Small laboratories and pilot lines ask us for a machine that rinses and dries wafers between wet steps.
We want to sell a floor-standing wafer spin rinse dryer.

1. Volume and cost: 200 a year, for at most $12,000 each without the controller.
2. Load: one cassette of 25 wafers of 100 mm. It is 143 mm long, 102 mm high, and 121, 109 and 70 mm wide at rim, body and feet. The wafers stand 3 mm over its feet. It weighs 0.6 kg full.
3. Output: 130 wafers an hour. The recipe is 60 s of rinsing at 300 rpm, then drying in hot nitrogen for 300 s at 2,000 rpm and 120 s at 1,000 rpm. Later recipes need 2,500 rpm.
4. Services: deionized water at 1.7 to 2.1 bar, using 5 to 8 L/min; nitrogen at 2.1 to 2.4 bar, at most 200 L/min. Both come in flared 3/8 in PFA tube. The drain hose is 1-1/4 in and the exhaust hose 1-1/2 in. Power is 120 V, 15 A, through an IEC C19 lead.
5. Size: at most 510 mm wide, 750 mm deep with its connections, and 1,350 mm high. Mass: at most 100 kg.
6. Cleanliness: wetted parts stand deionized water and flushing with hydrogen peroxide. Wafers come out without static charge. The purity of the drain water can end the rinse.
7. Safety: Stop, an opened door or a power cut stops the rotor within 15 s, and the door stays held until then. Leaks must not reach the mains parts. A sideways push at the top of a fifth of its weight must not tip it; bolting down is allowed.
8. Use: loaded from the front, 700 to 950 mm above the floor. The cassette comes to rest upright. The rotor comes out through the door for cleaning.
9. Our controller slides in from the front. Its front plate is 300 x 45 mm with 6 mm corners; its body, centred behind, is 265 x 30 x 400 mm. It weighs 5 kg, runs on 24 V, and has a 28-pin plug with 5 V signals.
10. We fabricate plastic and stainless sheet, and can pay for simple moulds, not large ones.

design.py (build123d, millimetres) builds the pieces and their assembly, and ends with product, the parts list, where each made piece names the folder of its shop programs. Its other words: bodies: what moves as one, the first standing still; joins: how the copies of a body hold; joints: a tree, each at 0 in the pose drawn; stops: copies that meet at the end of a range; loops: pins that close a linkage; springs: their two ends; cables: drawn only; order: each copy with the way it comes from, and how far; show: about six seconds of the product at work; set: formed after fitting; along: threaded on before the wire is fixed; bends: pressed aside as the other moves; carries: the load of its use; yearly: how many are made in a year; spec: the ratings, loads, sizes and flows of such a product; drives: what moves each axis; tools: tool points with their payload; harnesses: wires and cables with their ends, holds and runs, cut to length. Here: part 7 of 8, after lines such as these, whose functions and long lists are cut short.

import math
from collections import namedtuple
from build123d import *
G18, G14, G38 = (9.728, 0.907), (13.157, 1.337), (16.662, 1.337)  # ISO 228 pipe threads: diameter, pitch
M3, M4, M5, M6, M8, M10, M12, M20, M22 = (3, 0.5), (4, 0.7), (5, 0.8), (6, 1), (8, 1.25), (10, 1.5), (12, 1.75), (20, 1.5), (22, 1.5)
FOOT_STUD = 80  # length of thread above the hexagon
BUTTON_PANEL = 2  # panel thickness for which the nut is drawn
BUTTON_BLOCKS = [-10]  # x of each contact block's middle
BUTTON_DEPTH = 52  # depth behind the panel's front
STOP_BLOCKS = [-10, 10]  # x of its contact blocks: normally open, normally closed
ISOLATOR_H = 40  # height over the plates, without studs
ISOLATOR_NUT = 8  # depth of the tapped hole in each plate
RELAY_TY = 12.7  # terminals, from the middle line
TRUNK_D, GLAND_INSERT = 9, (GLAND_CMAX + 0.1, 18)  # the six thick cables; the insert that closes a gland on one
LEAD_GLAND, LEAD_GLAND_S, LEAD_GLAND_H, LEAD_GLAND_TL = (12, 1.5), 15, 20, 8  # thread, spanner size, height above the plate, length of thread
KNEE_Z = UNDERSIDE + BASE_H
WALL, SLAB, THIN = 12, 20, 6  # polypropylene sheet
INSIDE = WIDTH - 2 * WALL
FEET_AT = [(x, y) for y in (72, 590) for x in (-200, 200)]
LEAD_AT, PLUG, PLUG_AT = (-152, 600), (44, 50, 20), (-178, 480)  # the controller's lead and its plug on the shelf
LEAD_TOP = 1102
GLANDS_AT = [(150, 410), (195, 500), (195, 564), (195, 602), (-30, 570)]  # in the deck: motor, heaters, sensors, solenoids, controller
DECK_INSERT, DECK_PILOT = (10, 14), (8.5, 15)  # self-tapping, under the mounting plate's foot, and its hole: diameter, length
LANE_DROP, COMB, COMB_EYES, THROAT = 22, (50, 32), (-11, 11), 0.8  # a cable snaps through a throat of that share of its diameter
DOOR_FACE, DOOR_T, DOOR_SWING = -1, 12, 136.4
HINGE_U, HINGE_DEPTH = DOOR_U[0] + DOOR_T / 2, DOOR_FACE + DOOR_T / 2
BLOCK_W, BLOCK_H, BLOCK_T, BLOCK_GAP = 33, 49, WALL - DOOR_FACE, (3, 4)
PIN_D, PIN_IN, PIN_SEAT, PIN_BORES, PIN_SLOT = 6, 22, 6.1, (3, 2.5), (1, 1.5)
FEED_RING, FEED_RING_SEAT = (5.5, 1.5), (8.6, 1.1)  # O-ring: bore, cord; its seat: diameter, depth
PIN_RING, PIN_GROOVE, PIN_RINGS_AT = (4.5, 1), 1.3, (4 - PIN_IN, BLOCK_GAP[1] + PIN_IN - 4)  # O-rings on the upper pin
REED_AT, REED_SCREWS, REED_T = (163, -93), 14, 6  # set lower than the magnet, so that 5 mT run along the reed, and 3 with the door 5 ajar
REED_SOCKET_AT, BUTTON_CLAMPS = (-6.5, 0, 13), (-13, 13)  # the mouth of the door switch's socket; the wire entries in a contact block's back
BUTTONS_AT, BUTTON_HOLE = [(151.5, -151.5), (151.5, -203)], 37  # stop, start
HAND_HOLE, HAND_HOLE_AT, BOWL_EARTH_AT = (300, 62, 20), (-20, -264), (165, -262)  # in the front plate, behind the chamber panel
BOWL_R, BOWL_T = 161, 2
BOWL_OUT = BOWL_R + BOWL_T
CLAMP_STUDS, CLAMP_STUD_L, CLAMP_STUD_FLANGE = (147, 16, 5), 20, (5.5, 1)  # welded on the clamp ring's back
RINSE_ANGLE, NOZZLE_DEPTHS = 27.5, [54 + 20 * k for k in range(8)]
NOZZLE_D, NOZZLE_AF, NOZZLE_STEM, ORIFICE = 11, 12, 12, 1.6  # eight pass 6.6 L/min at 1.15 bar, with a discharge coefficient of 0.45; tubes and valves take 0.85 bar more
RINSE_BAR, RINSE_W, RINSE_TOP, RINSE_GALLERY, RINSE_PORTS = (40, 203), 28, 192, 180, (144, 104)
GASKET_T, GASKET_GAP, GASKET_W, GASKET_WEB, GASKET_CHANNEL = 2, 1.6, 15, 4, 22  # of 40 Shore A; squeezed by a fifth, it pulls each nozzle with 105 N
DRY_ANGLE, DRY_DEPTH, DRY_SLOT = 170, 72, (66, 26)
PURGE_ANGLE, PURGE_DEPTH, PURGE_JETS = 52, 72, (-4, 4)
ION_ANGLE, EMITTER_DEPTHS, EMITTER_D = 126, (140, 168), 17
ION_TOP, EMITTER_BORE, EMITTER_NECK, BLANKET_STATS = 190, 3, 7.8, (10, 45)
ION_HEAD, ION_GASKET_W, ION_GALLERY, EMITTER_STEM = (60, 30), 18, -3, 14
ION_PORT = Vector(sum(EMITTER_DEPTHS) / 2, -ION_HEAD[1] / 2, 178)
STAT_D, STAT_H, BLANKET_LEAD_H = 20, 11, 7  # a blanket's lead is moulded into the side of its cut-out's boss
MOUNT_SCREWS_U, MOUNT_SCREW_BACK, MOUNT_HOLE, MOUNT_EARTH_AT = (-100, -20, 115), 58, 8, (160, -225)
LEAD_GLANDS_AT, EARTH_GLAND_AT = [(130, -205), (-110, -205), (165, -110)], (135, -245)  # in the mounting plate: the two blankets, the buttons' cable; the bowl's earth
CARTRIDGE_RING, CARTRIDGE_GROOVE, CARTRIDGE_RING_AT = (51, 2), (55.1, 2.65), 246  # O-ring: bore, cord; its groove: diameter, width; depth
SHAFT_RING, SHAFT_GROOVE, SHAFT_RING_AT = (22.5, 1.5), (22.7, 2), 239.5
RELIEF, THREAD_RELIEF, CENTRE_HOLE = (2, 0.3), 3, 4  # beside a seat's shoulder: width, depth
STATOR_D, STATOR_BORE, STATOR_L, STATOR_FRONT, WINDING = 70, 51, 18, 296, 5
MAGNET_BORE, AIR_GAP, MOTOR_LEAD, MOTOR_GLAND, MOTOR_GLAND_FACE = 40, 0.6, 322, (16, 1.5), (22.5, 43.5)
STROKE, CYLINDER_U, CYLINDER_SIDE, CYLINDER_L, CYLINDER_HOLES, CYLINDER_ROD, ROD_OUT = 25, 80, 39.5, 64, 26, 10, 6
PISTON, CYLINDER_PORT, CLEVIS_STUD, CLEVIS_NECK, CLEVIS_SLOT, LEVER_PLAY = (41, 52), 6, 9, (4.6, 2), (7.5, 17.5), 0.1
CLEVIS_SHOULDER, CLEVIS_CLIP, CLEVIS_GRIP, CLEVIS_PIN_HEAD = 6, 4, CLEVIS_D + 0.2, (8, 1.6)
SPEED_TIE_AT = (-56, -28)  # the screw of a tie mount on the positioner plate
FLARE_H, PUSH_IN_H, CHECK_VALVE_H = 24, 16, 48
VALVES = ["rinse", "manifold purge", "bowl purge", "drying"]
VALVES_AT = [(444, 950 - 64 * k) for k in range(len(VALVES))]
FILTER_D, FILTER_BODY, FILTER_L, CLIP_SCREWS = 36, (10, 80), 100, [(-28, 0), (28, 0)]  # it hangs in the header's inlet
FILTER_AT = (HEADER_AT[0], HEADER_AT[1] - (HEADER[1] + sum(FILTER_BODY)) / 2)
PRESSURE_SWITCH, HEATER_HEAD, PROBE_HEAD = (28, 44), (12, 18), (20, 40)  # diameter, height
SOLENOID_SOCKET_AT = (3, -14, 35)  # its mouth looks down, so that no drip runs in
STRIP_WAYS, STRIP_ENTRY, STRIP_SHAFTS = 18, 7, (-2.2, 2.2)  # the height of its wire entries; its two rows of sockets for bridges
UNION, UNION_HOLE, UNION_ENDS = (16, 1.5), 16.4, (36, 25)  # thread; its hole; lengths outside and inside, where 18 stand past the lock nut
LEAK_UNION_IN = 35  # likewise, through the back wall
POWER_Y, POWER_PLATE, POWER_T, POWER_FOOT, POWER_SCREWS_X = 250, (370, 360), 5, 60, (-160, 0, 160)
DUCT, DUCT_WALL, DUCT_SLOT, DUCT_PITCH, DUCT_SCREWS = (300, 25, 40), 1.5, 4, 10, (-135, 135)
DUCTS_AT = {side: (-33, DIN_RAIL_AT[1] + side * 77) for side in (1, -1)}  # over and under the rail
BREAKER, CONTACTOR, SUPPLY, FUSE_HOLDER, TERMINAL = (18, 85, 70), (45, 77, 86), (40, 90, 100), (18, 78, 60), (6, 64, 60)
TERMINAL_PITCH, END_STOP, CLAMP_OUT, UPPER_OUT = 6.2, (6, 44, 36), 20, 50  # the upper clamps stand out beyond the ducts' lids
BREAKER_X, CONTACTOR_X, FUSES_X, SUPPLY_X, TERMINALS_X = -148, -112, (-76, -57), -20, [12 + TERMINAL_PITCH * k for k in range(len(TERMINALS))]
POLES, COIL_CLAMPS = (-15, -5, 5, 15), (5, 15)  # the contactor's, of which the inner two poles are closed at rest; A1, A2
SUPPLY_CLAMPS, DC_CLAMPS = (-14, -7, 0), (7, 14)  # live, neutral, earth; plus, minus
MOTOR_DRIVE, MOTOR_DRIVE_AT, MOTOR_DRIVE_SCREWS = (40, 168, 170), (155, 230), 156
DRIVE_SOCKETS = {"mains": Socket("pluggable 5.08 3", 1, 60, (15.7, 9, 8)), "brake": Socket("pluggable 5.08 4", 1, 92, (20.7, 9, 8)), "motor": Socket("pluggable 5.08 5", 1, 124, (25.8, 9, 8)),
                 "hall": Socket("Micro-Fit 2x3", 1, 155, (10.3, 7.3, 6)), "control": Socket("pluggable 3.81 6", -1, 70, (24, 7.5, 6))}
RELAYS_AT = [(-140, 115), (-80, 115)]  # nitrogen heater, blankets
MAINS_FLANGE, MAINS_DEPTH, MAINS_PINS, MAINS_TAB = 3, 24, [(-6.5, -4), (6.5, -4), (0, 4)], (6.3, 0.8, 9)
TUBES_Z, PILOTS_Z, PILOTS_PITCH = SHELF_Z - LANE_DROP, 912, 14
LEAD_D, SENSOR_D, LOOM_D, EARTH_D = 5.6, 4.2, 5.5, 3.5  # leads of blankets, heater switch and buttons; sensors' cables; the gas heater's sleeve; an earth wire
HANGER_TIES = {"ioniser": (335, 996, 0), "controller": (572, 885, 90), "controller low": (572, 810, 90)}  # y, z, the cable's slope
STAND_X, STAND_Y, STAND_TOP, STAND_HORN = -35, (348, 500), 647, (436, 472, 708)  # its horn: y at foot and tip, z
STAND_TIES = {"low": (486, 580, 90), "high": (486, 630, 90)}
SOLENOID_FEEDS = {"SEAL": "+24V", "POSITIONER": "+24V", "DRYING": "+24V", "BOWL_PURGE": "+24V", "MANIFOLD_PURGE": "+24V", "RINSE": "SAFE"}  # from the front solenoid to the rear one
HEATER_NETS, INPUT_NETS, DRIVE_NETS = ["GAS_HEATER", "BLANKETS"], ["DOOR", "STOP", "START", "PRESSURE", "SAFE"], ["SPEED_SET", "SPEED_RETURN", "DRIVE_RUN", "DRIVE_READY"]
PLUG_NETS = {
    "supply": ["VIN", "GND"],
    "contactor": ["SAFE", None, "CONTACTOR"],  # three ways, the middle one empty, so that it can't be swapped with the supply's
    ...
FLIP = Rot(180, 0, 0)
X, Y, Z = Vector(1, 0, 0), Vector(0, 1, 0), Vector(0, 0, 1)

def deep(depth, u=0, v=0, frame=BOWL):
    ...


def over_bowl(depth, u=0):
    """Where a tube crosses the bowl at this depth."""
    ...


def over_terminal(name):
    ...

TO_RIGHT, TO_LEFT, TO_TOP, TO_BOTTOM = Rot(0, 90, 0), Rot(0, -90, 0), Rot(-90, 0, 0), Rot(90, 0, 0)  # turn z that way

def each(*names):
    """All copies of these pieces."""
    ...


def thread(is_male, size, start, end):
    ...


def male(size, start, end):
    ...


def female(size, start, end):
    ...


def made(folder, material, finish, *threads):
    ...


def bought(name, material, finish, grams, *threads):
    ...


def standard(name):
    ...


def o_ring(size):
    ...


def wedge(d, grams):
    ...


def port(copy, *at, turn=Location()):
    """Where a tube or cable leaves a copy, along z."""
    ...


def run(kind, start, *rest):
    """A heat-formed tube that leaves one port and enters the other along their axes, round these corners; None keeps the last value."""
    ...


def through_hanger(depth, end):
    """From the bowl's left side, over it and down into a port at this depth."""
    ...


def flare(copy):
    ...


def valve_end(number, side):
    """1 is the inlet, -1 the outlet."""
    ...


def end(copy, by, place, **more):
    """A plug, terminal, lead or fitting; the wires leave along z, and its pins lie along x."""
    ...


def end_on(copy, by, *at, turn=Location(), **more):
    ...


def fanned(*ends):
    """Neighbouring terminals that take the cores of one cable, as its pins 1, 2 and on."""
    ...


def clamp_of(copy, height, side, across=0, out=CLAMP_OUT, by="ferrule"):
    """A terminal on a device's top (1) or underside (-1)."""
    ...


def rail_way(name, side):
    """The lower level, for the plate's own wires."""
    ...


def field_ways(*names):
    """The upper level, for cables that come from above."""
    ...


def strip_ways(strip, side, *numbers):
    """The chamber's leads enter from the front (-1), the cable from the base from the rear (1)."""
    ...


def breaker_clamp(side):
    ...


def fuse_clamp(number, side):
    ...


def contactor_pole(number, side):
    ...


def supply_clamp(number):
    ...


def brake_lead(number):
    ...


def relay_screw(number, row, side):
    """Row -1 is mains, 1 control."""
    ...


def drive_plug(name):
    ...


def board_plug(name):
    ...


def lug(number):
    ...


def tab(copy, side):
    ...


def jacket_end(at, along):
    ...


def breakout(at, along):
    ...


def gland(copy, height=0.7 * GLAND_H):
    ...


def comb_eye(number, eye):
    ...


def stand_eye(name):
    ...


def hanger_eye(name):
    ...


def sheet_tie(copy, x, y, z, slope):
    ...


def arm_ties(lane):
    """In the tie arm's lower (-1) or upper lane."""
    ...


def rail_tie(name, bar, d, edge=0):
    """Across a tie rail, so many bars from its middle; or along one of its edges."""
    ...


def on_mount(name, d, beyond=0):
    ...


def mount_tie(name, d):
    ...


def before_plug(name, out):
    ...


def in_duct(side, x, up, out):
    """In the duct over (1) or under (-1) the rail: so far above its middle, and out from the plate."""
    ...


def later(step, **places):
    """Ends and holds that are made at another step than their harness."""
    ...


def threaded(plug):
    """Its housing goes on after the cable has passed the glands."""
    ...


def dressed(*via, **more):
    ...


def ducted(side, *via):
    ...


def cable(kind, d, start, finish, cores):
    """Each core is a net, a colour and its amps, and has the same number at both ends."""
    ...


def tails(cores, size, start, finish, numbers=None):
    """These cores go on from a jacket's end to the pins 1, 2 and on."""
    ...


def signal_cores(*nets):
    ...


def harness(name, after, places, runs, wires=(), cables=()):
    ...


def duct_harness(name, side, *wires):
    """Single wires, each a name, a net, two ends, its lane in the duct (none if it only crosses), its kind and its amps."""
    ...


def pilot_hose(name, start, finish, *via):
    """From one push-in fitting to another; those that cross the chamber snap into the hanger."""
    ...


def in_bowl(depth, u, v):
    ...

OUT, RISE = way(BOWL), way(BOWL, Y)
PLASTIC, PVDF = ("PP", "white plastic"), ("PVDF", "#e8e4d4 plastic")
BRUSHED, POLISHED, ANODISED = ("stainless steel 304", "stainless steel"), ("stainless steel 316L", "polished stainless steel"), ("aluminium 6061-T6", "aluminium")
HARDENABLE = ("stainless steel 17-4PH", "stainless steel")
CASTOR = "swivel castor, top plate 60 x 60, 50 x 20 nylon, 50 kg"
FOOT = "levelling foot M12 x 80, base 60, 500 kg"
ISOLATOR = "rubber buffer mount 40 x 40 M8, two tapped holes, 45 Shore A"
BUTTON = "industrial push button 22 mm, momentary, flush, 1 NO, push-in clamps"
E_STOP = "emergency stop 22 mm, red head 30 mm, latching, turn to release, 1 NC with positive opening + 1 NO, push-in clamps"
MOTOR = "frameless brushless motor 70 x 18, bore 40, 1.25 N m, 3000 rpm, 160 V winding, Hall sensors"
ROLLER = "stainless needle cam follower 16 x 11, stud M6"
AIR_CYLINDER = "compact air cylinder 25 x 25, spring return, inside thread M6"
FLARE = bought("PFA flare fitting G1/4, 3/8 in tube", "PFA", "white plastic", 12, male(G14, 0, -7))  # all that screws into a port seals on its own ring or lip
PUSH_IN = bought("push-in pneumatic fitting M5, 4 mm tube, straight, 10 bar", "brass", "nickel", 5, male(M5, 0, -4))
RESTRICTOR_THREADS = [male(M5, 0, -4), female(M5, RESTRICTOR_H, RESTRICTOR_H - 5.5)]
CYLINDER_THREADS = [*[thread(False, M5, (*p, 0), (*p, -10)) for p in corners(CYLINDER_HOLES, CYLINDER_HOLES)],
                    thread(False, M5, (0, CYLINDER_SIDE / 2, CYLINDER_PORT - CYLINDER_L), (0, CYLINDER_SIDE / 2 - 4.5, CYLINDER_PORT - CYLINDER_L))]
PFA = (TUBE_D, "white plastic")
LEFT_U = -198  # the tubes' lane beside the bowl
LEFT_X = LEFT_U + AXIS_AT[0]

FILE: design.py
TUBES = [
    # water
    run(PFA, port("Bulkhead union-2", 0, 0, -UNION_ENDS[1], turn=FLIP), (None, 522, None), (None, None, VALVES_AT[0][1]), valve_end(1, 1)),
    run(PFA, valve_end(1, -1), (None, 375, None), (LEFT_X, 335, TUBES_Z), *through_hanger(RINSE_PORTS[0], port("Check valve-1", 0, 0, CHECK_VALVE_H))),
    # drip tray
    run(PFA, flare("Leak fitting-1"), port("Leak union-1", 0, 0, -LEAK_UNION_IN, turn=FLIP)),
    # nitrogen
    run(PFA, port("Bulkhead union-1", 0, 0, -UNION_ENDS[1], turn=FLIP), (None, 542, None), (None, FILTER_AT[0], 620), port("Filter-1", 0, 0, FILTER_L)),
    *[run(PFA, flare(fitting), valve_end(k + 2, 1)) for k, fitting in enumerate(each("Header outlet fitting"))],
    run(PFA, valve_end(2, -1), (None, 380, None), (LEFT_X, 340, None), in_bowl(RINSE_PORTS[1], LEFT_U, 86),
        *through_hanger(RINSE_PORTS[1], port("Check valve-2", 0, 0, CHECK_VALVE_H))),
    run(PFA, valve_end(3, -1), (None, 380, None), (LEFT_X, 340, None), in_bowl(PURGE_DEPTH, LEFT_U, 16), *through_hanger(PURGE_DEPTH, flare("Purge fitting-1"))),
    run(PFA, valve_end(4, -1), flare("Heater inlet fitting-1")),
    run(PFA, flare("Heater outlet fitting-1"), (None, None, 584), (None, 320, None), (LEFT_X, 280, None), in_bowl(DRY_DEPTH, LEFT_U, -220),
        in_bowl(DRY_DEPTH, LEFT_U, -115), flare("Drying fitting-1")),
]

ON_BENCH, MODULE_BUILT, WALLS_FITTED, BASE_OPEN, PLATE_IN = "Earth screw-1", "Motor screw-4", "Skipping bridge-1", "Tie mount screw-2", "Power plate screw-1"  # the steps at which it is wired
LIVE, NEUTRAL, EARTH = "AWG14 600 V black", "AWG14 600 V white", "AWG14 600 V green-yellow"  # behind the 15 A breaker
FUSED, PHASE, RESISTOR_LEAD = "AWG16 600 V red", "AWG18 600 V black", "AWG18 silicone black"  # behind the fuses of 7 and 8 A; behind the drive
CORE_COLOURS = ("white brown green yellow grey pink blue red black violet grey-pink red-blue white-green brown-green white-yellow yellow-brown white-grey grey-brown white-pink pink-brown "
                "white-blue brown-blue white-red brown-red white-black brown-black grey-green yellow-grey").split()  # DIN 47100
GAS_A, BLANKET_A, DRIVE_A, SUPPLY_A, PHASE_A, COIL_A = 3.1, 2.4, 4.5, 0.5, 3, 0.09
HEAT_A = GAS_A + 2 * BLANKET_A
MAINS_A = HEAT_A + DRIVE_A + SUPPLY_A
AMPS = {"VIN": 1.5, "+24V": 0.2, "GND": 0.2, "SAFE": COIL_A, "CONTACTOR": 0.23, "IONISER": 0.13, "DOOR": 0.45, "STOP": 0.03, "START": 0.03, "+5V": 0.02, **dict.fromkeys(SOLENOID_FEEDS, COIL_A)}
SCREEN = ("GND", "clear", 0)  # a screen's drain wire, in a sleeve; it is connected at one end only
MAINS_CORES = [("L_IN", "black", MAINS_A), ("N", "white", MAINS_A), ("PE", "green-yellow", 0)]
HEATER_CORES = [("BLANKET_L", "black", 2 * BLANKET_A), ("BLANKET_N", "white", 2 * BLANKET_A), ("PE", "green-yellow", 0), ("GAS_N", "grey", GAS_A), ("GAS_L", "brown", GAS_A)]
MOTOR_CORES = [*[(phase, colour, PHASE_A) for phase, colour in zip("UVW", ("black", "brown", "grey"))], ("PE", "green-yellow", 0), ("SCREEN", "clear", 0),
               *[(f"HALL_{net}", f"{colour} 0.14 mm2", 0.02) for net, colour in zip(("5V", "0V", "A", "B", "C"), ("red", "blue", "white", "pink", "violet"))]]
SENSOR_CORES, SOLENOID_CORES, CONTROLLER_CORES, SPEED_CORES = [signal_cores(*PLUG_NETS[plug]) for plug in ("sensors", "solenoids", "controller", "speed")]
FRONT_CORES = signal_cores("START", "STOP", "DOOR", "+24V", "+24V", "+24V")
UNDER_DECK, FIELD_Y, WALL_X = KNEE_Z - SLAB - LANE_DROP, POWER_Y - UPPER_OUT, INSIDE / 2 - WALL - STRIP_ENTRY  # the lanes under the deck, before the ducts and along the right wall
DUCT_END, DRIVE_X = DUCTS_AT[1][0] + DUCT[0] / 2, MOTOR_DRIVE_AT[0]
INLET_TABS = [end_on("Mains inlet-1", "spade 6.3", *at, -MAINS_DEPTH - 2, turn=FLIP) for at in MAINS_PINS]
COILS = {f"coil {k}": end_on(copy, "Micro-Fit 2", *SOLENOID_SOCKET_AT, turn=TO_BOTTOM, keyed="each branch ends under its own solenoid, and is numbered") for k, copy in enumerate(each("Solenoid"), 1)}
COIL_FORKS = {f"fork {k}": breakout(coil["at"] + Vector(0, 14, -30), Y) for k, coil in enumerate(list(COILS.values())[:-1], 1)}

PLATE_HARNESSES = [
    duct_harness("Upper duct", 1,
                 ("breaker in", "L_IN", rail_way("inlet", 1), breaker_clamp(1), (7, 20), LIVE, MAINS_A),
                 ("pole 1 in", "L", rail_way("live 2", 1), contactor_pole(1, 1), (2, 20), LIVE, DRIVE_A),
                 ("pole 4 in", "L", rail_way("live 1", 1), contactor_pole(4, 1), (-3, 20), LIVE, HEAT_A),
                 ("fuse 1 in", "HEAT_L", rail_way("heat 2", 1), fuse_clamp(1, 1), (7, 27), LIVE, GAS_A),
                 ("fuse 2 in", "HEAT_L", rail_way("heat 1", 1), fuse_clamp(2, 1), (2, 27), LIVE, 2 * BLANKET_A)),
    duct_harness("Lower duct", -1,
                 ("breaker out", "L", breaker_clamp(-1), rail_way("live 1", -1), (5, 20), LIVE, MAINS_A),
                 ("pole 1 out", "DRIVE_L", contactor_pole(1, -1), rail_way("drive", -1), (-1, 27), LIVE, DRIVE_A),
                 ("pole 4 out", "HEAT_L", contactor_pole(4, -1), rail_way("heat 1", -1), (3, 27), LIVE, HEAT_A),
                 ("supply live", "L", rail_way("live 2", -1), supply_clamp(1), (0, 13), LIVE, SUPPLY_A),
                 ("supply neutral", "N", rail_way("neutral 1", -1), supply_clamp(2), (-2, 34), NEUTRAL, SUPPLY_A),
                 ("supply earth", "PE", rail_way("earth 1", -1), supply_clamp(3), (3, 34), EARTH, 0),
                 ("plate earth", "PE", rail_way("earth 2", -1), lug(1), (-5, 12), EARTH, 0),
                 ("relay 1 in", "GAS_FUSED", fuse_clamp(1, -1), relay_screw(1, -1, -1), (0, 21), FUSED, GAS_A),
                 ("relay 2 in", "BLANKET_FUSED", fuse_clamp(2, -1), relay_screw(2, -1, -1), (-6, 23), FUSED, 2 * BLANKET_A),
                 ("relay 1 out", "GAS_L", relay_screw(1, -1, 1), rail_way("gas", -1), (-3, 17), FUSED, GAS_A),
                 ("relay 2 out", "BLANKET_L", relay_screw(2, -1, 1), rail_way("blankets", -1), (-7, 17), FUSED, 2 * BLANKET_A),
                 ("resistor W", "W", brake_lead(1), rail_way("brake", -1), None, RESISTOR_LEAD, PHASE_A),
                 ("resistor V", "BRAKE_V", brake_lead(2), contactor_pole(3, -1), (2, 8), RESISTOR_LEAD, PHASE_A),
                 ("resistor U", "BRAKE_U", brake_lead(3), contactor_pole(2, -1), (5, 8), RESISTOR_LEAD, PHASE_A)),
    harness("Drive mains", ON_BENCH,
            dict(plug=drive_plug("mains"), fork=breakout(in_duct(1, DUCT_END - 20, 2, 12), X), live=rail_way("drive", 1), neutral=rail_way("neutral 2", 1), earth=rail_way("earth 1", 1)),
            [dressed("fork", in_duct(1, DRIVE_X, 2, 12), in_duct(1, DRIVE_X, 2, DRIVE_SOCKETS["mains"].out), "plug", cover="ties"),
             *[ducted(1, wire, in_duct(1, over_terminal(terminal).position.X, up, 12), "fork") for wire, terminal, up in (("live", "drive", 7), ("earth", "earth 1", 2), ("neutral", "neutral 2", -2))]],
            [["DRIVE_L", "live.1", "plug.1", LIVE, DRIVE_A], ["N", "neutral.1", "plug.2", NEUTRAL, DRIVE_A], ["PE", "earth.1", "plug.3", EARTH, 0]]),
    harness("Brake", ON_BENCH,
            dict(plug=drive_plug("brake"), fork=breakout(in_duct(1, DUCT_END, 3, 34), X), U=contactor_pole(2, 1), V=contactor_pole(3, 1), W=rail_way("brake", 1)),
            [dressed("fork", in_duct(1, DUCT_END + 20, 3, 34), in_duct(1, DRIVE_X, 3, DRIVE_SOCKETS["brake"].out), "plug", cover="twisted"),
             *[ducted(1, phase, in_duct(1, x, up, 34), "fork") for phase, x, up in (("U", CONTACTOR_X + POLES[1], 7), ("V", CONTACTOR_X + POLES[2], 3), ("W", TERMINALS_X[-1], 1))]],
            [[phase, f"plug.{pin}", f"{phase}.1", PHASE, PHASE_A] for pin, phase in enumerate("UVW", 1)]),
    # 24 V keeps out of the ducts, and crosses in front of their lids
    harness("Board supply", "Duct lid-2", dict(supply=fanned(*[clamp_of("Power supply-1", SUPPLY[1], -1, x, UPPER_OUT) for x in DC_CLAMPS]), board=board_plug("supply")),
            [dressed("supply", before_plug("supply", UPPER_OUT), "board", cover="twisted")],
            [["VIN", "supply.1", "board.1", "AWG20 blue", AMPS["VIN"]], ["GND", "supply.2", "board.2", "AWG20 white-blue", AMPS["VIN"]]]),
    harness("Contactor coil", "Duct lid-2", dict(coil=fanned(*[clamp_of("Contactor-1", CONTACTOR[1], -1, x, UPPER_OUT) for x in COIL_CLAMPS]), board=board_plug("contactor")),
            [dressed("coil", (CONTACTOR_X + sum(COIL_CLAMPS) / 2, FIELD_Y, 256), before_plug("contactor", UPPER_OUT), "board", cover="grey sleeve")],
            [[net, f"board.{pin}", f"coil.{k}", "AWG20 blue", AMPS["CONTACTOR"]] for k, (net, pin) in enumerate([("SAFE", 1), ("CONTACTOR", 3)], 1)]),

    harness("Relay control", "Duct lid-2",
            {"board": board_plug("relays"), "tie": mount_tie("relays", SENSOR_D), **{f"relay {k} {pole}": relay_screw(k, 1, side) for k in (1, 2) for pole, side in (("minus", -1), ("plus", 1))}},
            [dressed("tie", on_mount("relays", SENSOR_D, 16), on_mount("relays", SENSOR_D, 16) - Y * 38, before_plug("relays", 47), "board", cover="ties"),
             *[dressed(f"relay {k} {pole}", on_mount("relays", SENSOR_D, x + side * RELAY_TY - on_mount("relays", 0).X), "tie")
               for k, (x, _) in enumerate(RELAYS_AT, 1) for pole, side in (("minus", -1), ("plus", 1))]],
            [wire for k, net in enumerate(HEATER_NETS, 1) for wire in ([net, f"board.{k}", f"relay {k} minus.1", "AWG22 white-blue", 0.02], ["SAFE", f"board.{k + 2}", f"relay {k} plus.1", "AWG22 blue", 0.02])]),
    harness("Drive control", "Duct lid-2", dict(board=board_plug("drive"), drive=drive_plug("control")),
            [["board", 165, before_plug("drive", 70), (DRIVE_X, POWER_Y - DRIVE_SOCKETS["control"].out, 185), "drive"]],
            cables=[cable("6x0.25 cable, twisted pairs", LEAD_D, "board", "drive", signal_cores(*PLUG_NETS["drive"]))]),
]

TRUNKS = [
    # the three power cables run under the deck and over the power plate
    harness("Mains", BASE_OPEN,
            dict(inlet=fanned(*INLET_TABS[:2]), earth=INLET_TABS[2], rear=jacket_end(on_mount("mains", TRUNK_D, -20), Z),
                 tie=mount_tie("mains", TRUNK_D), comb3=comb_eye(3, 0), comb2=comb_eye(2, 0), comb1=comb_eye(1, 0), front=jacket_end(comb_eye(1, 0)["at"] - Y * 68, Y),
                 **later(PLATE_IN, rail=field_ways("earth 2", "inlet", "neutral 1"))),
            [dressed("inlet", (150, 570, 276), (150, 570, 315), (150, 605, 325), "rear"), dressed("earth", (158, 556, 284), (158, 556, 325), (152, 603, 336), "rear"),  # the earth core lets go last
             ["rear", 20, "tie", 170, (150, 605, UNDER_DECK), (55, 590, UNDER_DECK), "comb3", 146, "comb2", 100, "comb1", 68, "front"], dressed("front", (55, FIELD_Y, UNDER_DECK), "rail")],
            tails(MAINS_CORES, "2.5 mm2", "rear", "inlet", (1, 2)) + tails(MAINS_CORES, "2.5 mm2", "rear", "earth", [3]) + tails(MAINS_CORES, "2.5 mm2", "front", "rail", (3, 1, 2)),
            [cable("3x2.5 cable", TRUNK_D, "rear", "front", MAINS_CORES)]),
    harness("Heater trunk", WALLS_FITTED,
            dict(blankets=strip_ways(1, 1, 1, 2), earth=strip_ways(1, 1, 7), gas=strip_ways(1, 1, 12, 15), top=jacket_end((*GLANDS_AT[1], 560), Z), gland=gland("Gland seal-2"),
                 comb2=comb_eye(2, 1), comb1=comb_eye(1, 1), front=jacket_end(comb_eye(1, 1)["at"] - Y * 68, Y),
                 **later(PLATE_IN, rail=field_ways("neutral 2", "neutral 3", "gas", "blankets"), bond=field_ways("earth 1"))),
            [*[dressed("top", (WALL_X, y, z), group) for group, y, z in (("blankets", 490, 600), ("earth", 497, 635), ("gas", 504, 675))],
             ["top", 37, "gland", 220, (*GLANDS_AT[1], 450), (77, 460, UNDER_DECK), "comb2", 100, "comb1", 68, "front"], dressed("front", (77, FIELD_Y, UNDER_DECK), "rail"),
             dressed("front", (77, FIELD_Y - 16, UNDER_DECK), (43, FIELD_Y - 16, 440), (43, FIELD_Y, 400), "bond")],
            [*[wire for group, numbers in (("blankets", (1, 2)), ("earth", [3]), ("gas", (4, 5))) for wire in tails(HEATER_CORES, "1.5 mm2", "top", group, numbers)],
             *tails(HEATER_CORES, "1.5 mm2", "front", "rail", (2, 4, 5, 1)), *tails(HEATER_CORES, "1.5 mm2", "front", "bond", [3])], [cable("5x1.5 cable", TRUNK_D, "front", "top", HEATER_CORES)]),
    harness("Motor", WALLS_FITTED,  # its bow between the two glands takes the drive's sway
            dict(stator=end("Motor stator-1", "lead", deep(MOTOR_LEAD, STATOR_D / 2 - 4) * TO_RIGHT), housing=gland("Motor gland-1", 10), deck=gland("Gland seal-1"), comb=comb_eye(4, 1),
                 front=jacket_end(comb_eye(4, 1)["at"] - Y * 108, Y), **later(PLATE_IN, power=threaded(drive_plug("motor")), hall=threaded(drive_plug("hall")))),
            [["stator", 22.5, "housing", 315, (150, 373, 763), (*GLANDS_AT[0], 600), "deck", 200, (*GLANDS_AT[0], 445), "comb", 108, "front"],
             *[dressed("front", (DRIVE_X, POWER_Y - DRIVE_SOCKETS[socket].out, UNDER_DECK), plug, cover="braid") for plug, socket in (("power", "motor"), ("hall", "hall"))]],
            tails(MOTOR_CORES, "0.75 mm2", "front", "power", range(1, 6)) + tails(MOTOR_CORES, "0.14 mm2", "front", "hall", range(6, 11)),
            [cable("10x0.75 screened hybrid motor cable", TRUNK_D, "stator", "front", MOTOR_CORES)]),  # the Hall sensors' five cores are thinner, and screened
    # the three cables for 24 V and signals run down the side walls, and reach the board from below
    harness("Sensor trunk", WALLS_FITTED,
            dict(low=strip_ways(2, 1, 1, 2, 3, 5, 6, 7), middle=strip_ways(2, 1, 8, 9, 10, 11), high=strip_ways(2, 1, 15, 16, 18), top=jacket_end(rail_tie("riser", 5, TRUNK_D, -1)["at"], Z),
                 riser=rail_tie("riser", 3.5, TRUNK_D, -1), gland=gland("Gland seal-3"), drop=rail_tie("right drop", -1, TRUNK_D), turn=rail_tie("right low", -1, TRUNK_D),
                 front=jacket_end(on_mount("sensors", TRUNK_D, -10), X), **later(PLATE_IN, tie=mount_tie("sensors", TRUNK_D), board=board_plug("sensors"))),
            [*[dressed("top", (WALL_X, y, z), group) for group, y, z in (("low", 598, 746), ("middle", 603, 780), ("high", 607, 822))],
             ["top", 18, "riser", 180, "gland", 260, "drop", 238, (196, 472, 168), "turn", 180, (196, 205, 145), "tie", 10, "front"],
             dressed("front", on_mount("sensors", TRUNK_D, -28), before_plug("sensors", 42), "board", cover="braid")],
            [*[wire for group, numbers in (("low", (5, 6, 13, 9, 8, 7)), ("middle", (4, 3, 1, 2)), ("high", (12, 11, 10))) for wire in tails([*SENSOR_CORES, SCREEN], "0.25 mm2", "top", group, numbers)],
             *tails(SENSOR_CORES, "0.25 mm2", "front", "board")], [cable("12x0.25 screened cable, twisted pairs", TRUNK_D, "front", "top", [*SENSOR_CORES, SCREEN])]),
    harness("Solenoids", WALLS_FITTED,
            dict(**COILS, **COIL_FORKS, top=jacket_end(rail_tie("solenoids", -5, TRUNK_D)["at"] + Z * 8, Z), high=rail_tie("solenoids", -5, TRUNK_D), riser=rail_tie("riser", 4.5, TRUNK_D, 1),
                 gland=gland("Gland seal-4"), drop=rail_tie("right drop", -4, TRUNK_D), turn=rail_tie("right low", -5, TRUNK_D), front=jacket_end(on_mount("solenoids near", TRUNK_D, -10), X),
                 **later(PLATE_IN, tie=mount_tie("solenoids", TRUNK_D), near=mount_tie("solenoids near", TRUNK_D), board=threaded(board_plug("solenoids")))),
            [dressed("top", (196, 598, 912), (151, 592, 900), "fork 1", cover="braid"), dressed(*COIL_FORKS, COILS["coil 6"]["at"] - Z * 30, "coil 6"),
             *[dressed(fork, COILS[coil]["at"] - Z * 30, coil) for fork, coil in zip(COIL_FORKS, COILS)],
             ["top", 8, "high", 175, "riser", 188, "gland", 260, "drop", 305, (196, 508, 120), "turn", 178, (198, 218, 118), (140, 220, 118), "tie", 42, "near", 10, "front"],
             dressed("front", (10, 238, 118), (15, 198, 160), before_plug("solenoids", 55), "board", cover="braid")],
            [*[wire for k, coil in enumerate(COILS) for wire in tails(SOLENOID_CORES, "0.5 mm2", "top", coil, (6 - k, 12 - k))], *tails(SOLENOID_CORES, "0.5 mm2", "front", "board")],
            [cable("12x0.5 cable", TRUNK_D, "front", "top", SOLENOID_CORES)]),
    harness("Controller", BASE_OPEN,
            dict(plug={**end_on("Controller plug-1", "heavy-duty 28", 0, PLUG[1] / 2, PLUG[2] / 2, turn=TO_TOP), "drawn": "Controller plug-1"}, shelf=gland("Gland seal-6"),
                 high=sheet_tie("Tube hanger-1", -TRUNK_D / 2, *HANGER_TIES["controller"]), low=sheet_tie("Tube hanger-1", -TRUNK_D / 2, *HANGER_TIES["controller low"]),
                 deck=gland("Gland seal-5"), drop=rail_tie("left drop", -1, TRUNK_D), turn=rail_tie("left low", -4, TRUNK_D), front=jacket_end(on_mount("controller", TRUNK_D, 10), X),
                 **later(PLATE_IN, tie=mount_tie("controller", TRUNK_D), board=threaded(board_plug("controller")))),
            [["plug", 215, (-178, 540, 1028), (-192, 555, LEAD_TOP), (*LEAD_AT, 1075), "shelf", 250, (*LEAD_AT, 950), (-5, 572, 940), "high", 75, "low"],
             ["low", 290, "deck", 340, (*GLANDS_AT[4], 430), (-120, 460, 390), (-196, 448, 350), "drop", 245, (-196, 448, 132), "turn", 185, (-198, 218, 132), (-140, 220, 132), "tie", 10, "front"],
             dressed("front", (-42, 238, 132), (-46, 185, 138), before_plug("controller", 65), "board", cover="braid")],
            tails(CONTROLLER_CORES, "0.14 mm2", "front", "board"), [cable("28x0.14 cable, twisted pairs", TRUNK_D, "front", "plug", CONTROLLER_CORES)]),
]

BLANKET_CORES = [("BLANKET_L", "black", BLANKET_A), ("BLANKET_N", "white", BLANKET_A)]
GRIP = LEAD_GLAND_H / 3
FRONT_CONTACTS = {"stop": ("Stop block-1", STOP_BLOCKS[0], BUTTONS_AT[0]), "cut": ("Stop block-1", STOP_BLOCKS[1], BUTTONS_AT[0]),
                  "start": ("Contact block-1", BUTTON_BLOCKS[0], BUTTONS_AT[1])}  # "cut" is the normally closed one, in series with the door switch
CHAMBER_HARNESSES = [
    # strip 1, ways 1 to 4: blankets; 7 to 10: earth; 12 to 15: the nitrogen heater, in series with its limiter, cut-out and pressure switch
    harness("Right blanket", MODULE_BUILT,
            dict(blanket=end_on("Blanket heater-1", "lead", BLANKET_STATS[1], -STAT_D / 2, BOWL_OUT + BLANKET_LEAD_H, turn=TO_BOTTOM), gland=gland("Lead gland-1", GRIP),
                 **later(WALLS_FITTED, tie=rail_tie("heaters", -3, LEAD_D), strip=strip_ways(1, -1, 1, 2))),
            [["blanket", 185, in_bowl(160, 142, -120), in_bowl(170, *LEAD_GLANDS_AT[0]), "gland", 160, "tie", 44, "strip"]],
            cables=[cable("2x0.75 silicone cable", LEAD_D, "blanket", "strip", BLANKET_CORES)]),
    harness("Left blanket", MODULE_BUILT,
            dict(blanket=end_on("Blanket heater-2", "lead", BLANKET_STATS[1], STAT_D / 2, BOWL_OUT + BLANKET_LEAD_H, turn=TO_TOP), gland=gland("Lead gland-2", GRIP),
                 **later(WALLS_FITTED, eye=stand_eye("blanket"), tie=rail_tie("heaters", -2, LEAD_D), strip=strip_ways(1, -1, 4, 3))),
            [["blanket", 135, in_bowl(160, -110, -150), in_bowl(170, *LEAD_GLANDS_AT[1]), "gland", 170, (-100, 300, 570), (-80, 355, 622), "eye", 255, (196, 340, 616), "tie", 44, "strip"]],
            cables=[cable("2x0.75 silicone cable", LEAD_D, "blanket", "strip", BLANKET_CORES)]),
    harness("Bowl earth", MODULE_BUILT, dict(lug=lug(5), gland=gland("Earth gland-1", GRIP), **later(WALLS_FITTED, tie=rail_tie("heaters", -1, EARTH_D), strip=strip_ways(1, -1, 7))),
            [dressed("lug", in_bowl(20, EARTH_GLAND_AT[0] - 2, BOWL_EARTH_AT[1]), in_bowl(100, *EARTH_GLAND_AT), "gland", in_bowl(260, *EARTH_GLAND_AT), (198, 300, 560), (198, 335, 628), "tie", "strip")],
            [["PE", "lug.1", "strip.1", EARTH, 0]]),
    harness("Mounting plate earth", MODULE_BUILT, dict(lug=lug(2), **later(WALLS_FITTED, tie=rail_tie("heaters", 0, EARTH_D), strip=strip_ways(1, -1, 8))),
            [dressed("lug", in_bowl(221, MOUNT_EARTH_AT[0], -192), (198, 280, 590), (198, 320, 640), "tie", "strip")], [["PE", "lug.1", "strip.1", EARTH, 0]]),
    harness("Motor earth", MODULE_BUILT, dict(lug=lug(4), **later(WALLS_FITTED, tie=rail_tie("heaters", 1, EARTH_D), strip=strip_ways(1, -1, 9))),
            [["lug", 235, (70, 325, 715), (185, 332, 655), "tie"], dressed("tie", "strip")], [["PE", "lug.1", "strip.1", "AWG14 flex green-yellow", 0]]),
    harness("Nitrogen heater", WALLS_FITTED,
            dict(live=end_on("Cartridge heater-1", "lead", 0, 3, HEATER_HEAD[1]), neutral=end_on("Cartridge heater-1", "lead", 0, -3, HEATER_HEAD[1]), lug=lug(3),
                 limiter1=tab("Limiter tabs-1", -1), limiter2=tab("Limiter tabs-1", 1), cutout1=tab("Cut-out tabs-1", -1), cutout2=tab("Cut-out tabs-1", 1),
                 fork=breakout(stand_eye("heater")["at"] - X * 40, X), eye=stand_eye("heater"), tie=rail_tie("heaters", 2, LOOM_D), strip=strip_ways(1, -1, 10, 12, 13)),
            [dressed("live", (-172, 302, 659), (-152, 302, 662), (-140, 335, 659), (-112, 370, 654), (-112, 392, 656), "limiter1"), dressed("limiter2", (-114, 404, 656), (-114, 426, 656), "cutout1"),
             dressed("neutral", (-172, 302, 653), (-152, 302, 656), (-140, 335, 648), (-95, 392, 640), "fork"), dressed("cutout2", (-108, 438, 654), (-90, 396, 642), "fork"),
             dressed("lug", (-153, 462, 616), (-120, 450, 616), (-90, 396, 636), "fork"), dressed("fork", "eye", cover="sleeve"),
             {"via": ["eye", 255, (140, 352, 664), (196, 345, 664), "tie"], "cover": "sleeve"}, dressed("tie", "strip")],
            [["GAS_ELEMENT", "live.1", "limiter1.1", "AWG16 PTFE black", GAS_A], ["GAS_LIMITER", "limiter2.1", "cutout1.1", "AWG16 PTFE black", GAS_A],
             ["GAS_SWITCHED", "cutout2.1", "strip.3", "AWG16 PTFE black", GAS_A], ["GAS_N", "neutral.1", "strip.2", "AWG16 PTFE white", GAS_A], ["PE", "lug.1", "strip.1", "AWG14 PTFE green-yellow", 0]]),
    harness("Heater pressure switch", WALLS_FITTED,
            dict(switch=end_on("Heater pressure switch-1", "lead", 0, 0, PRESSURE_SWITCH[1]), eye=stand_eye("switch"), tie=rail_tie("heaters", 3, LEAD_D), strip=strip_ways(1, -1, 14, 15)),
            [["switch", 102, "eye", 255, (140, 345, 676), (196, 342, 676), "tie", 45, "strip"]],
            cables=[cable("2x0.75 silicone cable", LEAD_D, "switch", "strip", [("GAS_SWITCHED", "black", GAS_A), ("GAS_L", "brown", GAS_A)])]),
    # strip 2, ways 1 and 2: probe; 3 to 5: screens and 0 V; 6 and 7: speed and 5 V; 8 to 10: start, stop and door; 11 to 13, 16 and 17: 24 V; 15: supply pressure; 18: ioniser
    harness("Probe", "Box screw-1",
            dict(probe=end_on("Resistivity probe-1", "lead", 0, 0, PROBE_HEAD[1]), tie=rail_tie("sensors", -4, SENSOR_D), strip=strip_ways(2, -1, 1, 2, 3),
                 **{name: sheet_tie("Wire stand-1", STAND_X + WALL + SENSOR_D / 2, *at) for name, at in STAND_TIES.items()}, **arm_ties(-1)),
            [["probe", 208, (39, 382, 528), (-12, 382, 545), (-18, 486, 540), "low", 50, "high", 82, "inner", 75, "outer", 143, (185, 468, 715), "tie", 39, "strip"]],
            cables=[cable("2x0.25 screened cable", SENSOR_D, "probe", "strip", [*signal_cores("PROBE_A", "PROBE_B"), SCREEN])]),
    harness("Speed sensor", MODULE_BUILT,  # tied on the floating drive, and slack from there to the stand
            dict(board={"board": "Speed board-1", "ref": "J1"}, top=jacket_end(on_mount("speed", SENSOR_D, -10), RISE), mount=mount_tie("speed", SENSOR_D),
                 **later(WALLS_FITTED, eye=stand_eye("speed"), **arm_ties(1), tie=rail_tie("sensors", -2, SENSOR_D), strip=strip_ways(2, -1, 7, 6, 5, 4))),
            [dressed("board", in_bowl(392, -74, 0), in_bowl(390, -58, -8), in_bowl(375, SPEED_TIE_AT[0], -20), "top"),
             ["top", 10, "mount", 145, (-48, 408, 675), (-75, 460, 685), (-65, 486, 701), "eye", 68, "inner", 75, "outer", 147, (180, 468, 740), "tie", 39, "strip"]],
            tails(SPEED_CORES, "0.14 mm2", "top", "board"), [cable("3x0.14 screened cable", SENSOR_D, "top", "strip", [*SPEED_CORES, SCREEN])]),
    harness("Buttons and door", MODULE_BUILT,
            dict(**{name: fanned(*[end_on(block, "ferrule", x, y, -BUTTON_DEPTH, turn=FLIP) for y in BUTTON_CLAMPS]) for name, (block, x, _) in FRONT_CONTACTS.items()},
                 fork=breakout(in_bowl(126, 163, -135), OUT),
                 door=end_on("Reed switch-1", "JST XH 2", *REED_SOCKET_AT, turn=Rot(0, 0, 90)), front=jacket_end(in_bowl(130, 163, -135), OUT), gland=gland("Lead gland-3", GRIP),
                 **later(WALLS_FITTED, low=rail_tie("heaters", 5, LEAD_D), tie=rail_tie("sensors", 1, LEAD_D), strip=strip_ways(2, -1, *range(8, 14)))),
            [dressed("front", "fork"), dressed("fork", in_bowl(110, 163, -135), in_bowl(70, 160, REED_AT[1]), "door", cover="twisted"),
             *[dressed("fork", in_bowl(118, 163, -135), in_bowl(100, u + x, v), name, cover="sleeve") for name, (_, x, (u, v)) in FRONT_CONTACTS.items()],
             ["front", 100, "gland", 132, "low", 165, (198, 412, 700), (198, 455, 792), "tie", 40, "strip"]],
            [["DOOR_FEED", "cut.2", "door.2", "0.25 mm2 blue", AMPS["DOOR"]],
             *[wire for name, numbers in (("start", (1, 4)), ("stop", (2, 5)), ("door", [3]), ("cut", [6])) for wire in tails(FRONT_CORES, "0.25 mm2", "front", name, numbers)]],
            [cable("6x0.25 cable", LEAD_D, "front", "strip", FRONT_CORES)]),
    harness("Supply pressure switch", WALLS_FITTED,
            dict(switch=end_on("Supply pressure switch-1", "lead", 0, 0, PRESSURE_SWITCH[1]), eye=hanger_eye("supply pressure"),
                 tie=rail_tie("sensors", 3, SENSOR_D), strip=strip_ways(2, -1, 15, 16)),
            [["switch", 150, "eye", 218, (160, 478, 812), (197, 472, 816), "tie", 39, "strip"]], cables=[cable("2x0.25 cable", SENSOR_D, "switch", "strip", signal_cores("PRESSURE", "+24V"))]),
    harness("Ioniser", WALLS_FITTED,
            dict(head=end_on("Ioniser-1", "lead", ION_PORT.X + 20, 0, ION_TOP), high=sheet_tie("Tube hanger-1", -SENSOR_D / 2, *HANGER_TIES["ioniser"]),
                 eye=hanger_eye("ioniser"), tie=rail_tie("sensors", 4, SENSOR_D), strip=strip_ways(2, -1, 17, 18)),
            [["head", 170, (-115, 262, 965), (-60, 290, 965), "high", 225, (-5, 370, 970), (-25, 470, 855), "eye", 218, (197, 470, 828), "tie", 39, "strip"]],
            cables=[cable("2x0.25 cable", SENSOR_D, "head", "strip", signal_cores("+24V", "IONISER"))]),
]

PILOT_HOSES = [
    pilot_hose("pilot supply", "Header pilot fitting-1", "Pilot inlet fitting-1", 220, "eye", 225, (180, 608, 955)),
    *[pilot_hose(f"{name} pilot", f"Pilot outlet fitting-{k}", f"Valve pilot fitting-{k}", right, "eye", left, (-122, 503, z))
      for k, (name, (_, z), (right, left)) in enumerate(zip(VALVES, VALVES_AT, [(232, 168), (224, 162), (220, 175), (218, 203)]), 1)],
    pilot_hose("positioner", "Pilot outlet fitting-5", "Cylinder fitting-1", 175, (165, 436, 830)),
    pilot_hose("door seal", "Pilot outlet fitting-6", "Door seal fitting-1", 275, (185, 420, 870), (120, 375, 960), "eye", 345, (-141, 300, 998), in_bowl(60, HINGE_U, 170)),
    pilot_hose("ioniser purge", "Pilot end fitting-1", "Ioniser fitting-1", 220, (175, 380, 950), "eye", 200, over_bowl(ION_PORT.X, -30)),
]
HARNESSES = PLATE_HARNESSES + TRUNKS + CHAMBER_HARNESSES + PILOT_HOSES

product = {
    "name": "Wafer spin rinse dryer",
    "yearly": 200,
    "pieces": {
        # cabinet
        "Left wall": made("left_wall", *PLASTIC),
        "Right wall": made("right_wall", *PLASTIC),
        "Floor": made("floor", *PLASTIC, *[thread(False, M12, (*at, 0), (*at, -SLAB)) for at in FEET_AT]),
        "Deck": made("deck", *PLASTIC),
        "Kerb": made("kerb", *PLASTIC),
        "Shelf": made("shelf", *PLASTIC),
        "Shelf hatch": made("shelf_hatch", *PLASTIC),
        "Hatch screw": standard("ISO7380 M3x12"),
        "Roof": made("roof", *PLASTIC),
        "Back wall": made("back_wall", *PLASTIC),
        "Base cleat": made("base_cleat", *PLASTIC),
        "Chamber cleat": made("chamber_cleat", *PLASTIC),
        "Bay cleat": made("bay_cleat", *PLASTIC),
        "Panel insert": {"bought": "INSERT M6x12", "finish": "brass"},
        "Cover insert": {"bought": "INSERT M5x10", "finish": "brass"},
        "Front plate insert": {"bought": "INSERT M5x10", "finish": "brass"},
        "Deck insert": bought("self-tapping threaded insert M6, 10 x 14", "stainless steel 303", "stainless steel", 5, male((DECK_INSERT[0], -1.5), 0, -DECK_INSERT[1]), female(M6, 0, -DECK_INSERT[1])),
        "Valve pad": made("valve_pad", *PLASTIC),
        "Pilot pad": made("pilot_pad", *PLASTIC),
        "Terminal pad": made("terminal_pad", *PLASTIC),
        "Crossbar block": made("crossbar_block", *PLASTIC),
        "Tie rail": made("tie_rail", *PLASTIC),
        "Cable comb": made("cable_comb", *PLASTIC),
        "Tube hanger": made("tube_hanger", *PLASTIC),
        "Wire stand": made("wire_stand", *PLASTIC),
        "Tie arm": made("tie_arm", *PLASTIC),
        "Base panel": made("base_panel", *PLASTIC),
        "Chamber panel": made("chamber_panel", *PLASTIC),
        "Controller panel": made("controller_panel", *PLASTIC),
        "Panel sleeve": made("panel_sleeve", *BRUSHED),
        "Panel screw": standard("ISO7380 M6x25"),
        "Rear cover": made("rear_cover", *PLASTIC),
        "Cover screw": standard("ISO7380 M5x20"),
        "Castor plate": bought(CASTOR, "zinc steel", "zinc steel", 86),
        "Castor fork": bought(CASTOR, "zinc steel", "zinc steel", 93),
        "Castor wheel": bought(CASTOR, "PA6", "white plastic", 26),
        "Castor screw": standard("ISO7380 M6x20"),
        "Foot stud": bought(FOOT, "zinc steel", "zinc steel", 94.6, male(M12, 0, FOOT_STUD)),
        "Foot base": bought(FOOT, "PA6", "black plastic", 15.3),
        "Foot nut": standard("ISO4035 M12"),
        "Anchor bracket": made("anchor_bracket", *BRUSHED),
        "Anchor nut": standard("ISO4035 M12"),
        # controller bay
        "Bay plate": made("bay_plate", *BRUSHED),
        "Left rail": made("left_rail", *BRUSHED),
        "Right rail": made("right_rail", *BRUSHED),
        "Bay stop": made("bay_stop", *BRUSHED),
        "Crossbar": made("crossbar", *BRUSHED),
        "Bay plate screw": standard("ISO10642 M5x20"),
        "Crossbar screw": standard("ISO7380 M4x12"),
        "Bay stop screw": standard("ISO7380 M4x6"),
        "Rail stud": standard("STUD M4x16"),
        "Rail washer": standard("ISO7089 M4"),
        "Rail nut": standard("ISO4032 M4"),
        # door
        "Door": made("door", *PLASTIC),
        "Window": made("window", "PC", "clear"),
        "Door seal": made("door_seal", "rubber FKM", "white rubber"),
        "Window screw": standard("ISO7380 M4x20"),
        "Handle": made("handle", *BRUSHED),
        "Handle screw": standard("ISO7380 M4x12"),
        "Door plug": made("door_plug", *PLASTIC),
        "Feed O-ring": o_ring(FEED_RING),
        "Pin O-ring": o_ring(PIN_RING),
        "Door magnet": {"bought": "MAGNET 10x5", "finish": "nickel"},
        "Magnet cap": made("magnet_cap", *PLASTIC),
        "Upper hinge block": made("upper_hinge_block", *PLASTIC),
        "Lower hinge block": made("lower_hinge_block", *PLASTIC, thread(False, M6, (0, 0, -DOOR_T / 2), (0, -PIN_IN - 2, -DOOR_T / 2))),
        "Upper hinge pin": made("upper_hinge_pin", *HARDENABLE),
        "Lower hinge pin": made("lower_hinge_pin", *HARDENABLE, male(M6, -PIN_IN, BLOCK_GAP[1])),
        "Hinge jam nut": standard("ISO4035 M6"),
        "Hinge sleeve": made("hinge_sleeve", *BRUSHED),
        "Hinge screw": standard("ISO4762 M6x12"),
        # bowl
        "Front plate": made("front_plate", "stainless steel 316L", "stainless steel"),
        "Front plate screw": standard("ISO10642 M5x20"),
        "Mouth ring": made("mouth_ring", *POLISHED),
        "Bowl shell": made("bowl_shell", *POLISHED),
        "Trough": made("trough", *POLISHED),
        "Bowl flange": made("bowl_flange", *POLISHED),
        "Drain spigot": made("drain_spigot", *POLISHED),
        "Drying manifold": made("drying_manifold", *POLISHED),
        "Purge boss": made("purge_boss", *POLISHED),
        "Manifold gasket": made("manifold_gasket", "silicone", "white rubber"),
        "Rinse manifold": made("rinse_manifold", *PVDF, *[thread(False, M8, (x, 0, BOWL_OUT + GASKET_GAP), (x, 0, BOWL_OUT + NOZZLE_STEM)) for x in NOZZLE_DEPTHS]),
        "Nozzle": made("nozzle", *PVDF, male(M8, BOWL_T, NOZZLE_STEM)),
        "Swirl core": made("swirl_core", *PVDF),
        "Manifold plug": bought("PVDF screw plug G1/8", *PVDF, 1, male(G18, 0, -8)),
        "Check valve": bought("PFA check valve G1/4, flare for 3/8 in tube, opens at 0.1 bar", "PFA", "white plastic", 25, male(G14, 0, -7)),
        "Drying fitting": FLARE,
        "Purge fitting": FLARE,
        "Door seal fitting": PUSH_IN,
        "Ioniser gasket": made("ioniser_gasket", "silicone", "white rubber"),

        "Ioniser": bought("two-needle ioniser head 24 V 3 W, purged with 2 L/min", "PTFE", "white plastic", 110, thread(False, M5, ION_PORT, ION_PORT + Y * 6),
                          *[thread(False, M10, (x, 0, BOWL_OUT), (x, 0, BOWL_R + EMITTER_STEM)) for x in EMITTER_DEPTHS]),
        "Ioniser restrictor": bought("orifice restrictor M5, jet 0.3", "stainless steel 316", "stainless steel", 7, *RESTRICTOR_THREADS),
        "Ioniser fitting": PUSH_IN,
        "Emitter bush": made("emitter_bush", "PVDF", "white plastic", male(M10, THREAD_RELIEF, EMITTER_STEM)),
        "Blanket heater": bought("silicone blanket heater 120 V 290 W with thermostat 82 C and thermal cut-out", "silicone", "#b5482a rubber", 110),
        "Button barrel": bought(BUTTON, "PA6", "light grey plastic", 12, male(M22, -1, -14)),
        "Stop ring": made("stop_ring", "PP", "#f5c400 plastic"),
        "Stop barrel": bought(E_STOP, "PA6", "light grey plastic", 12, male(M22, -1, -14)),
        "Stop button": bought(E_STOP, "PC", "red plastic", 12),
        "Stop nut": bought(E_STOP, "PA6", "grey plastic", 3, female(M22, -BUTTON_PANEL, -BUTTON_PANEL - 5)),
        "Stop block": bought(E_STOP, "PA6", "grey plastic", 28),
        "Start button": bought(BUTTON, "PC", "green plastic", 2.5),
        "Button nut": bought(BUTTON, "PA6", "grey plastic", 3, female(M22, -BUTTON_PANEL, -BUTTON_PANEL - 5)),
        "Contact block": bought(BUTTON, "PA6", "grey plastic", 19),
        "Reed switch": bought("reed door switch 24 V 0.5 A, normally open, closes at 3 mT", "PA6", "black plastic", 4),
        "Reed screw": standard("ISO4762 M3x10"),
        "Bowl seal": made("bowl_seal", "rubber FKM", "black rubber"),
        "Flange spacer": made("flange_spacer", *BRUSHED),
        "Stud spacer": made("stud_spacer", *BRUSHED),
        "Clamp ring": made("clamp_ring", *POLISHED),
        "Clamp ring stud": bought("weld stud M4 x 20, ISO 13918 PT, stainless A4", "stainless steel 316", "stainless steel", 1.7, male(M4, 2, CLAMP_STUD_L)),
        "Clamp ring nut": standard("ISO10511 M4"),
        "Drive plate": made("drive_plate", *POLISHED),
        # rotor
        "Rotor disc": made("rotor_disc", *POLISHED),
        "Rotor hub": made("rotor_hub", *POLISHED),
        "Rotor ring": made("rotor_ring", *POLISHED),
        "Upper right guide": made("upper_right_guide", *POLISHED),
        "Upper left guide": made("upper_left_guide", *POLISHED),
        "Lower right guide": made("lower_right_guide", *POLISHED),
        "Lower left guide": made("lower_left_guide", *POLISHED),
        "Side rod": made("side_rod", *POLISHED),
        "Retaining rod": made("retaining_rod", *POLISHED),
        "Rod sleeve": {**made("rod_sleeve", "FEP", "clear"), "set": True},
        "Rod saddle": made("rod_saddle", *POLISHED),
        "Cassette stud": made("cassette_stud", *POLISHED),
        "Index pin": made("index_pin", *POLISHED),
        "Rotor bolt": standard("ISO4762 M6x20"),  # A4, with a polyamide locking patch to DIN 267-28
        "Rotor bolt seal": bought("bonded seal M6, 6.7 x 11 x 1, stainless with an FKM lip", "stainless steel 316", "stainless steel", 0.35),
        # drive
        "Mounting plate": made("mounting_plate", *BRUSHED),
        "Flange washer": wedge(5, 0.5),
        "Flange screw": standard("ISO4762 M5x16"),
        "Deck washer": bought("thick washer DIN7349 M6, 17 x 3", "stainless steel 304", "stainless steel", 4.6),
        "Deck screw": standard("ISO4762 M6x22"),  # with a polyamide locking patch to DIN 267-28
        "Isolator rubber": bought(ISOLATOR, "rubber NR", "black rubber", 50.7),
        "Isolator front plate": bought(ISOLATOR, "zinc steel", "zinc steel", 22.2, female(M8, ISOLATOR_H, ISOLATOR_H - ISOLATOR_NUT)),
        "Isolator rear plate": bought(ISOLATOR, "zinc steel", "zinc steel", 22.2, female(M8, 0, ISOLATOR_NUT)),
        "Isolator washer": wedge(8, 1.5),
        "Isolator front screw": standard("ISO4762 M8x16"),
        "Isolator rear screw": standard("ISO4762 M8x16"),
        "Motor plate": made("motor_plate", *ANODISED),
        "Seal housing": made("seal_housing", *POLISHED),
        "Cap seal": made("cap_seal", "PTFE", "white plastic"),
        "Seal cartridge": bought("ferrofluid seal cartridge 30 x 52 x 19", "stainless steel 430", "stainless steel", 180),
        "Cartridge O-ring": o_ring(CARTRIDGE_RING),
        "Motor housing": made("motor_housing", "aluminium 6061-T6", "black anodised"),
        "Motor gland": {"bought": "GLAND M16", "finish": "light grey plastic"},
        "Motor washer": wedge(6, 0.7),
        "Motor screw": standard("ISO4762 M6x30"),
        "Motor stator": bought(MOTOR, "copper", "copper", 290),
        "Motor magnet ring": bought(MOTOR, "steel", "nickel", 112),
        "Shaft": made("shaft", *HARDENABLE),
        "Front bearing outer": standard("BEARING 6205"),
        "Front bearing inner": standard("BEARING 6205"),
        "Rear bearing outer": standard("BEARING 6204"),
        "Rear bearing inner": standard("BEARING 6204"),
        "Wave washer": bought("wave washer 39.5 x 46, free height 3, fitted 1.5", "spring steel", "blackened steel", 2),
        "Motor end cap": made("motor_end_cap", "aluminium 6061-T6", "black anodised"),
        "End cap washer": wedge(5, 0.5),
        "End cap screw": standard("ISO4762 M5x40"),
        "Shaft spacer": made("shaft_spacer", *HARDENABLE),
        "Shaft O-ring": o_ring(SHAFT_RING),
        "Nose key": bought("parallel key 6 x 6 x 14", "stainless steel 316", "stainless steel", 4),
        "Tail key": bought("parallel key 5 x 5 x 14", "stainless steel 316", "stainless steel", 3),
        "Tail spacer": made("tail_spacer", *BRUSHED),
        "Speed disc": made("speed_disc", *BRUSHED),
        "Cam": made("cam", *HARDENABLE),
        "Cam nut": standard("ISO10511 M12"),
        # positioner and speed sensor
        "Positioner plate": made("positioner_plate", *BRUSHED),
        "Pivot post": made("pivot_post", *BRUSHED),
        "Post washer": wedge(5, 0.5),
        "Post screw": standard("ISO4762 M5x12"),
        "Positioner lever": made("positioner_lever", "phosphor bronze", "bronze"),
        "Pivot clip": standard("DIN6799 8"),
        "Roller stud": bought(ROLLER, "stainless steel 440C", "stainless steel", 8, male(M6, 0, -11)),
        "Roller": bought(ROLLER, "stainless steel 440C", "stainless steel", 11),
        "Roller nut": standard("ISO4035 M6"),
        "Cylinder body": bought(AIR_CYLINDER, "aluminium", "aluminium", 183, *CYLINDER_THREADS),
        "Cylinder rod": bought(AIR_CYLINDER, "stainless steel", "stainless steel", 33, female(M6, ROD_OUT, ROD_OUT - 12)),
        "Cylinder washer": wedge(5, 0.5),
        "Cylinder screw": standard("ISO4762 M5x12"),
        "Cylinder fitting": PUSH_IN,
        "Clevis": made("clevis", *BRUSHED, male(M6, CLEVIS_SHOULDER - CLEVIS_NECK[1], -CLEVIS_STUD)),
        "Clevis nut": standard("ISO4035 M6"),
        "Clevis pin": bought("headed clevis pin 5, grip 16, grooved for an E-clip", "stainless steel 303", "stainless steel", 3.6),  # a slip fit, kept by its head and its clip
        "Clevis clip": standard("DIN6799 4"),
        "Speed board": made("speed_board", "FR4", "green"),
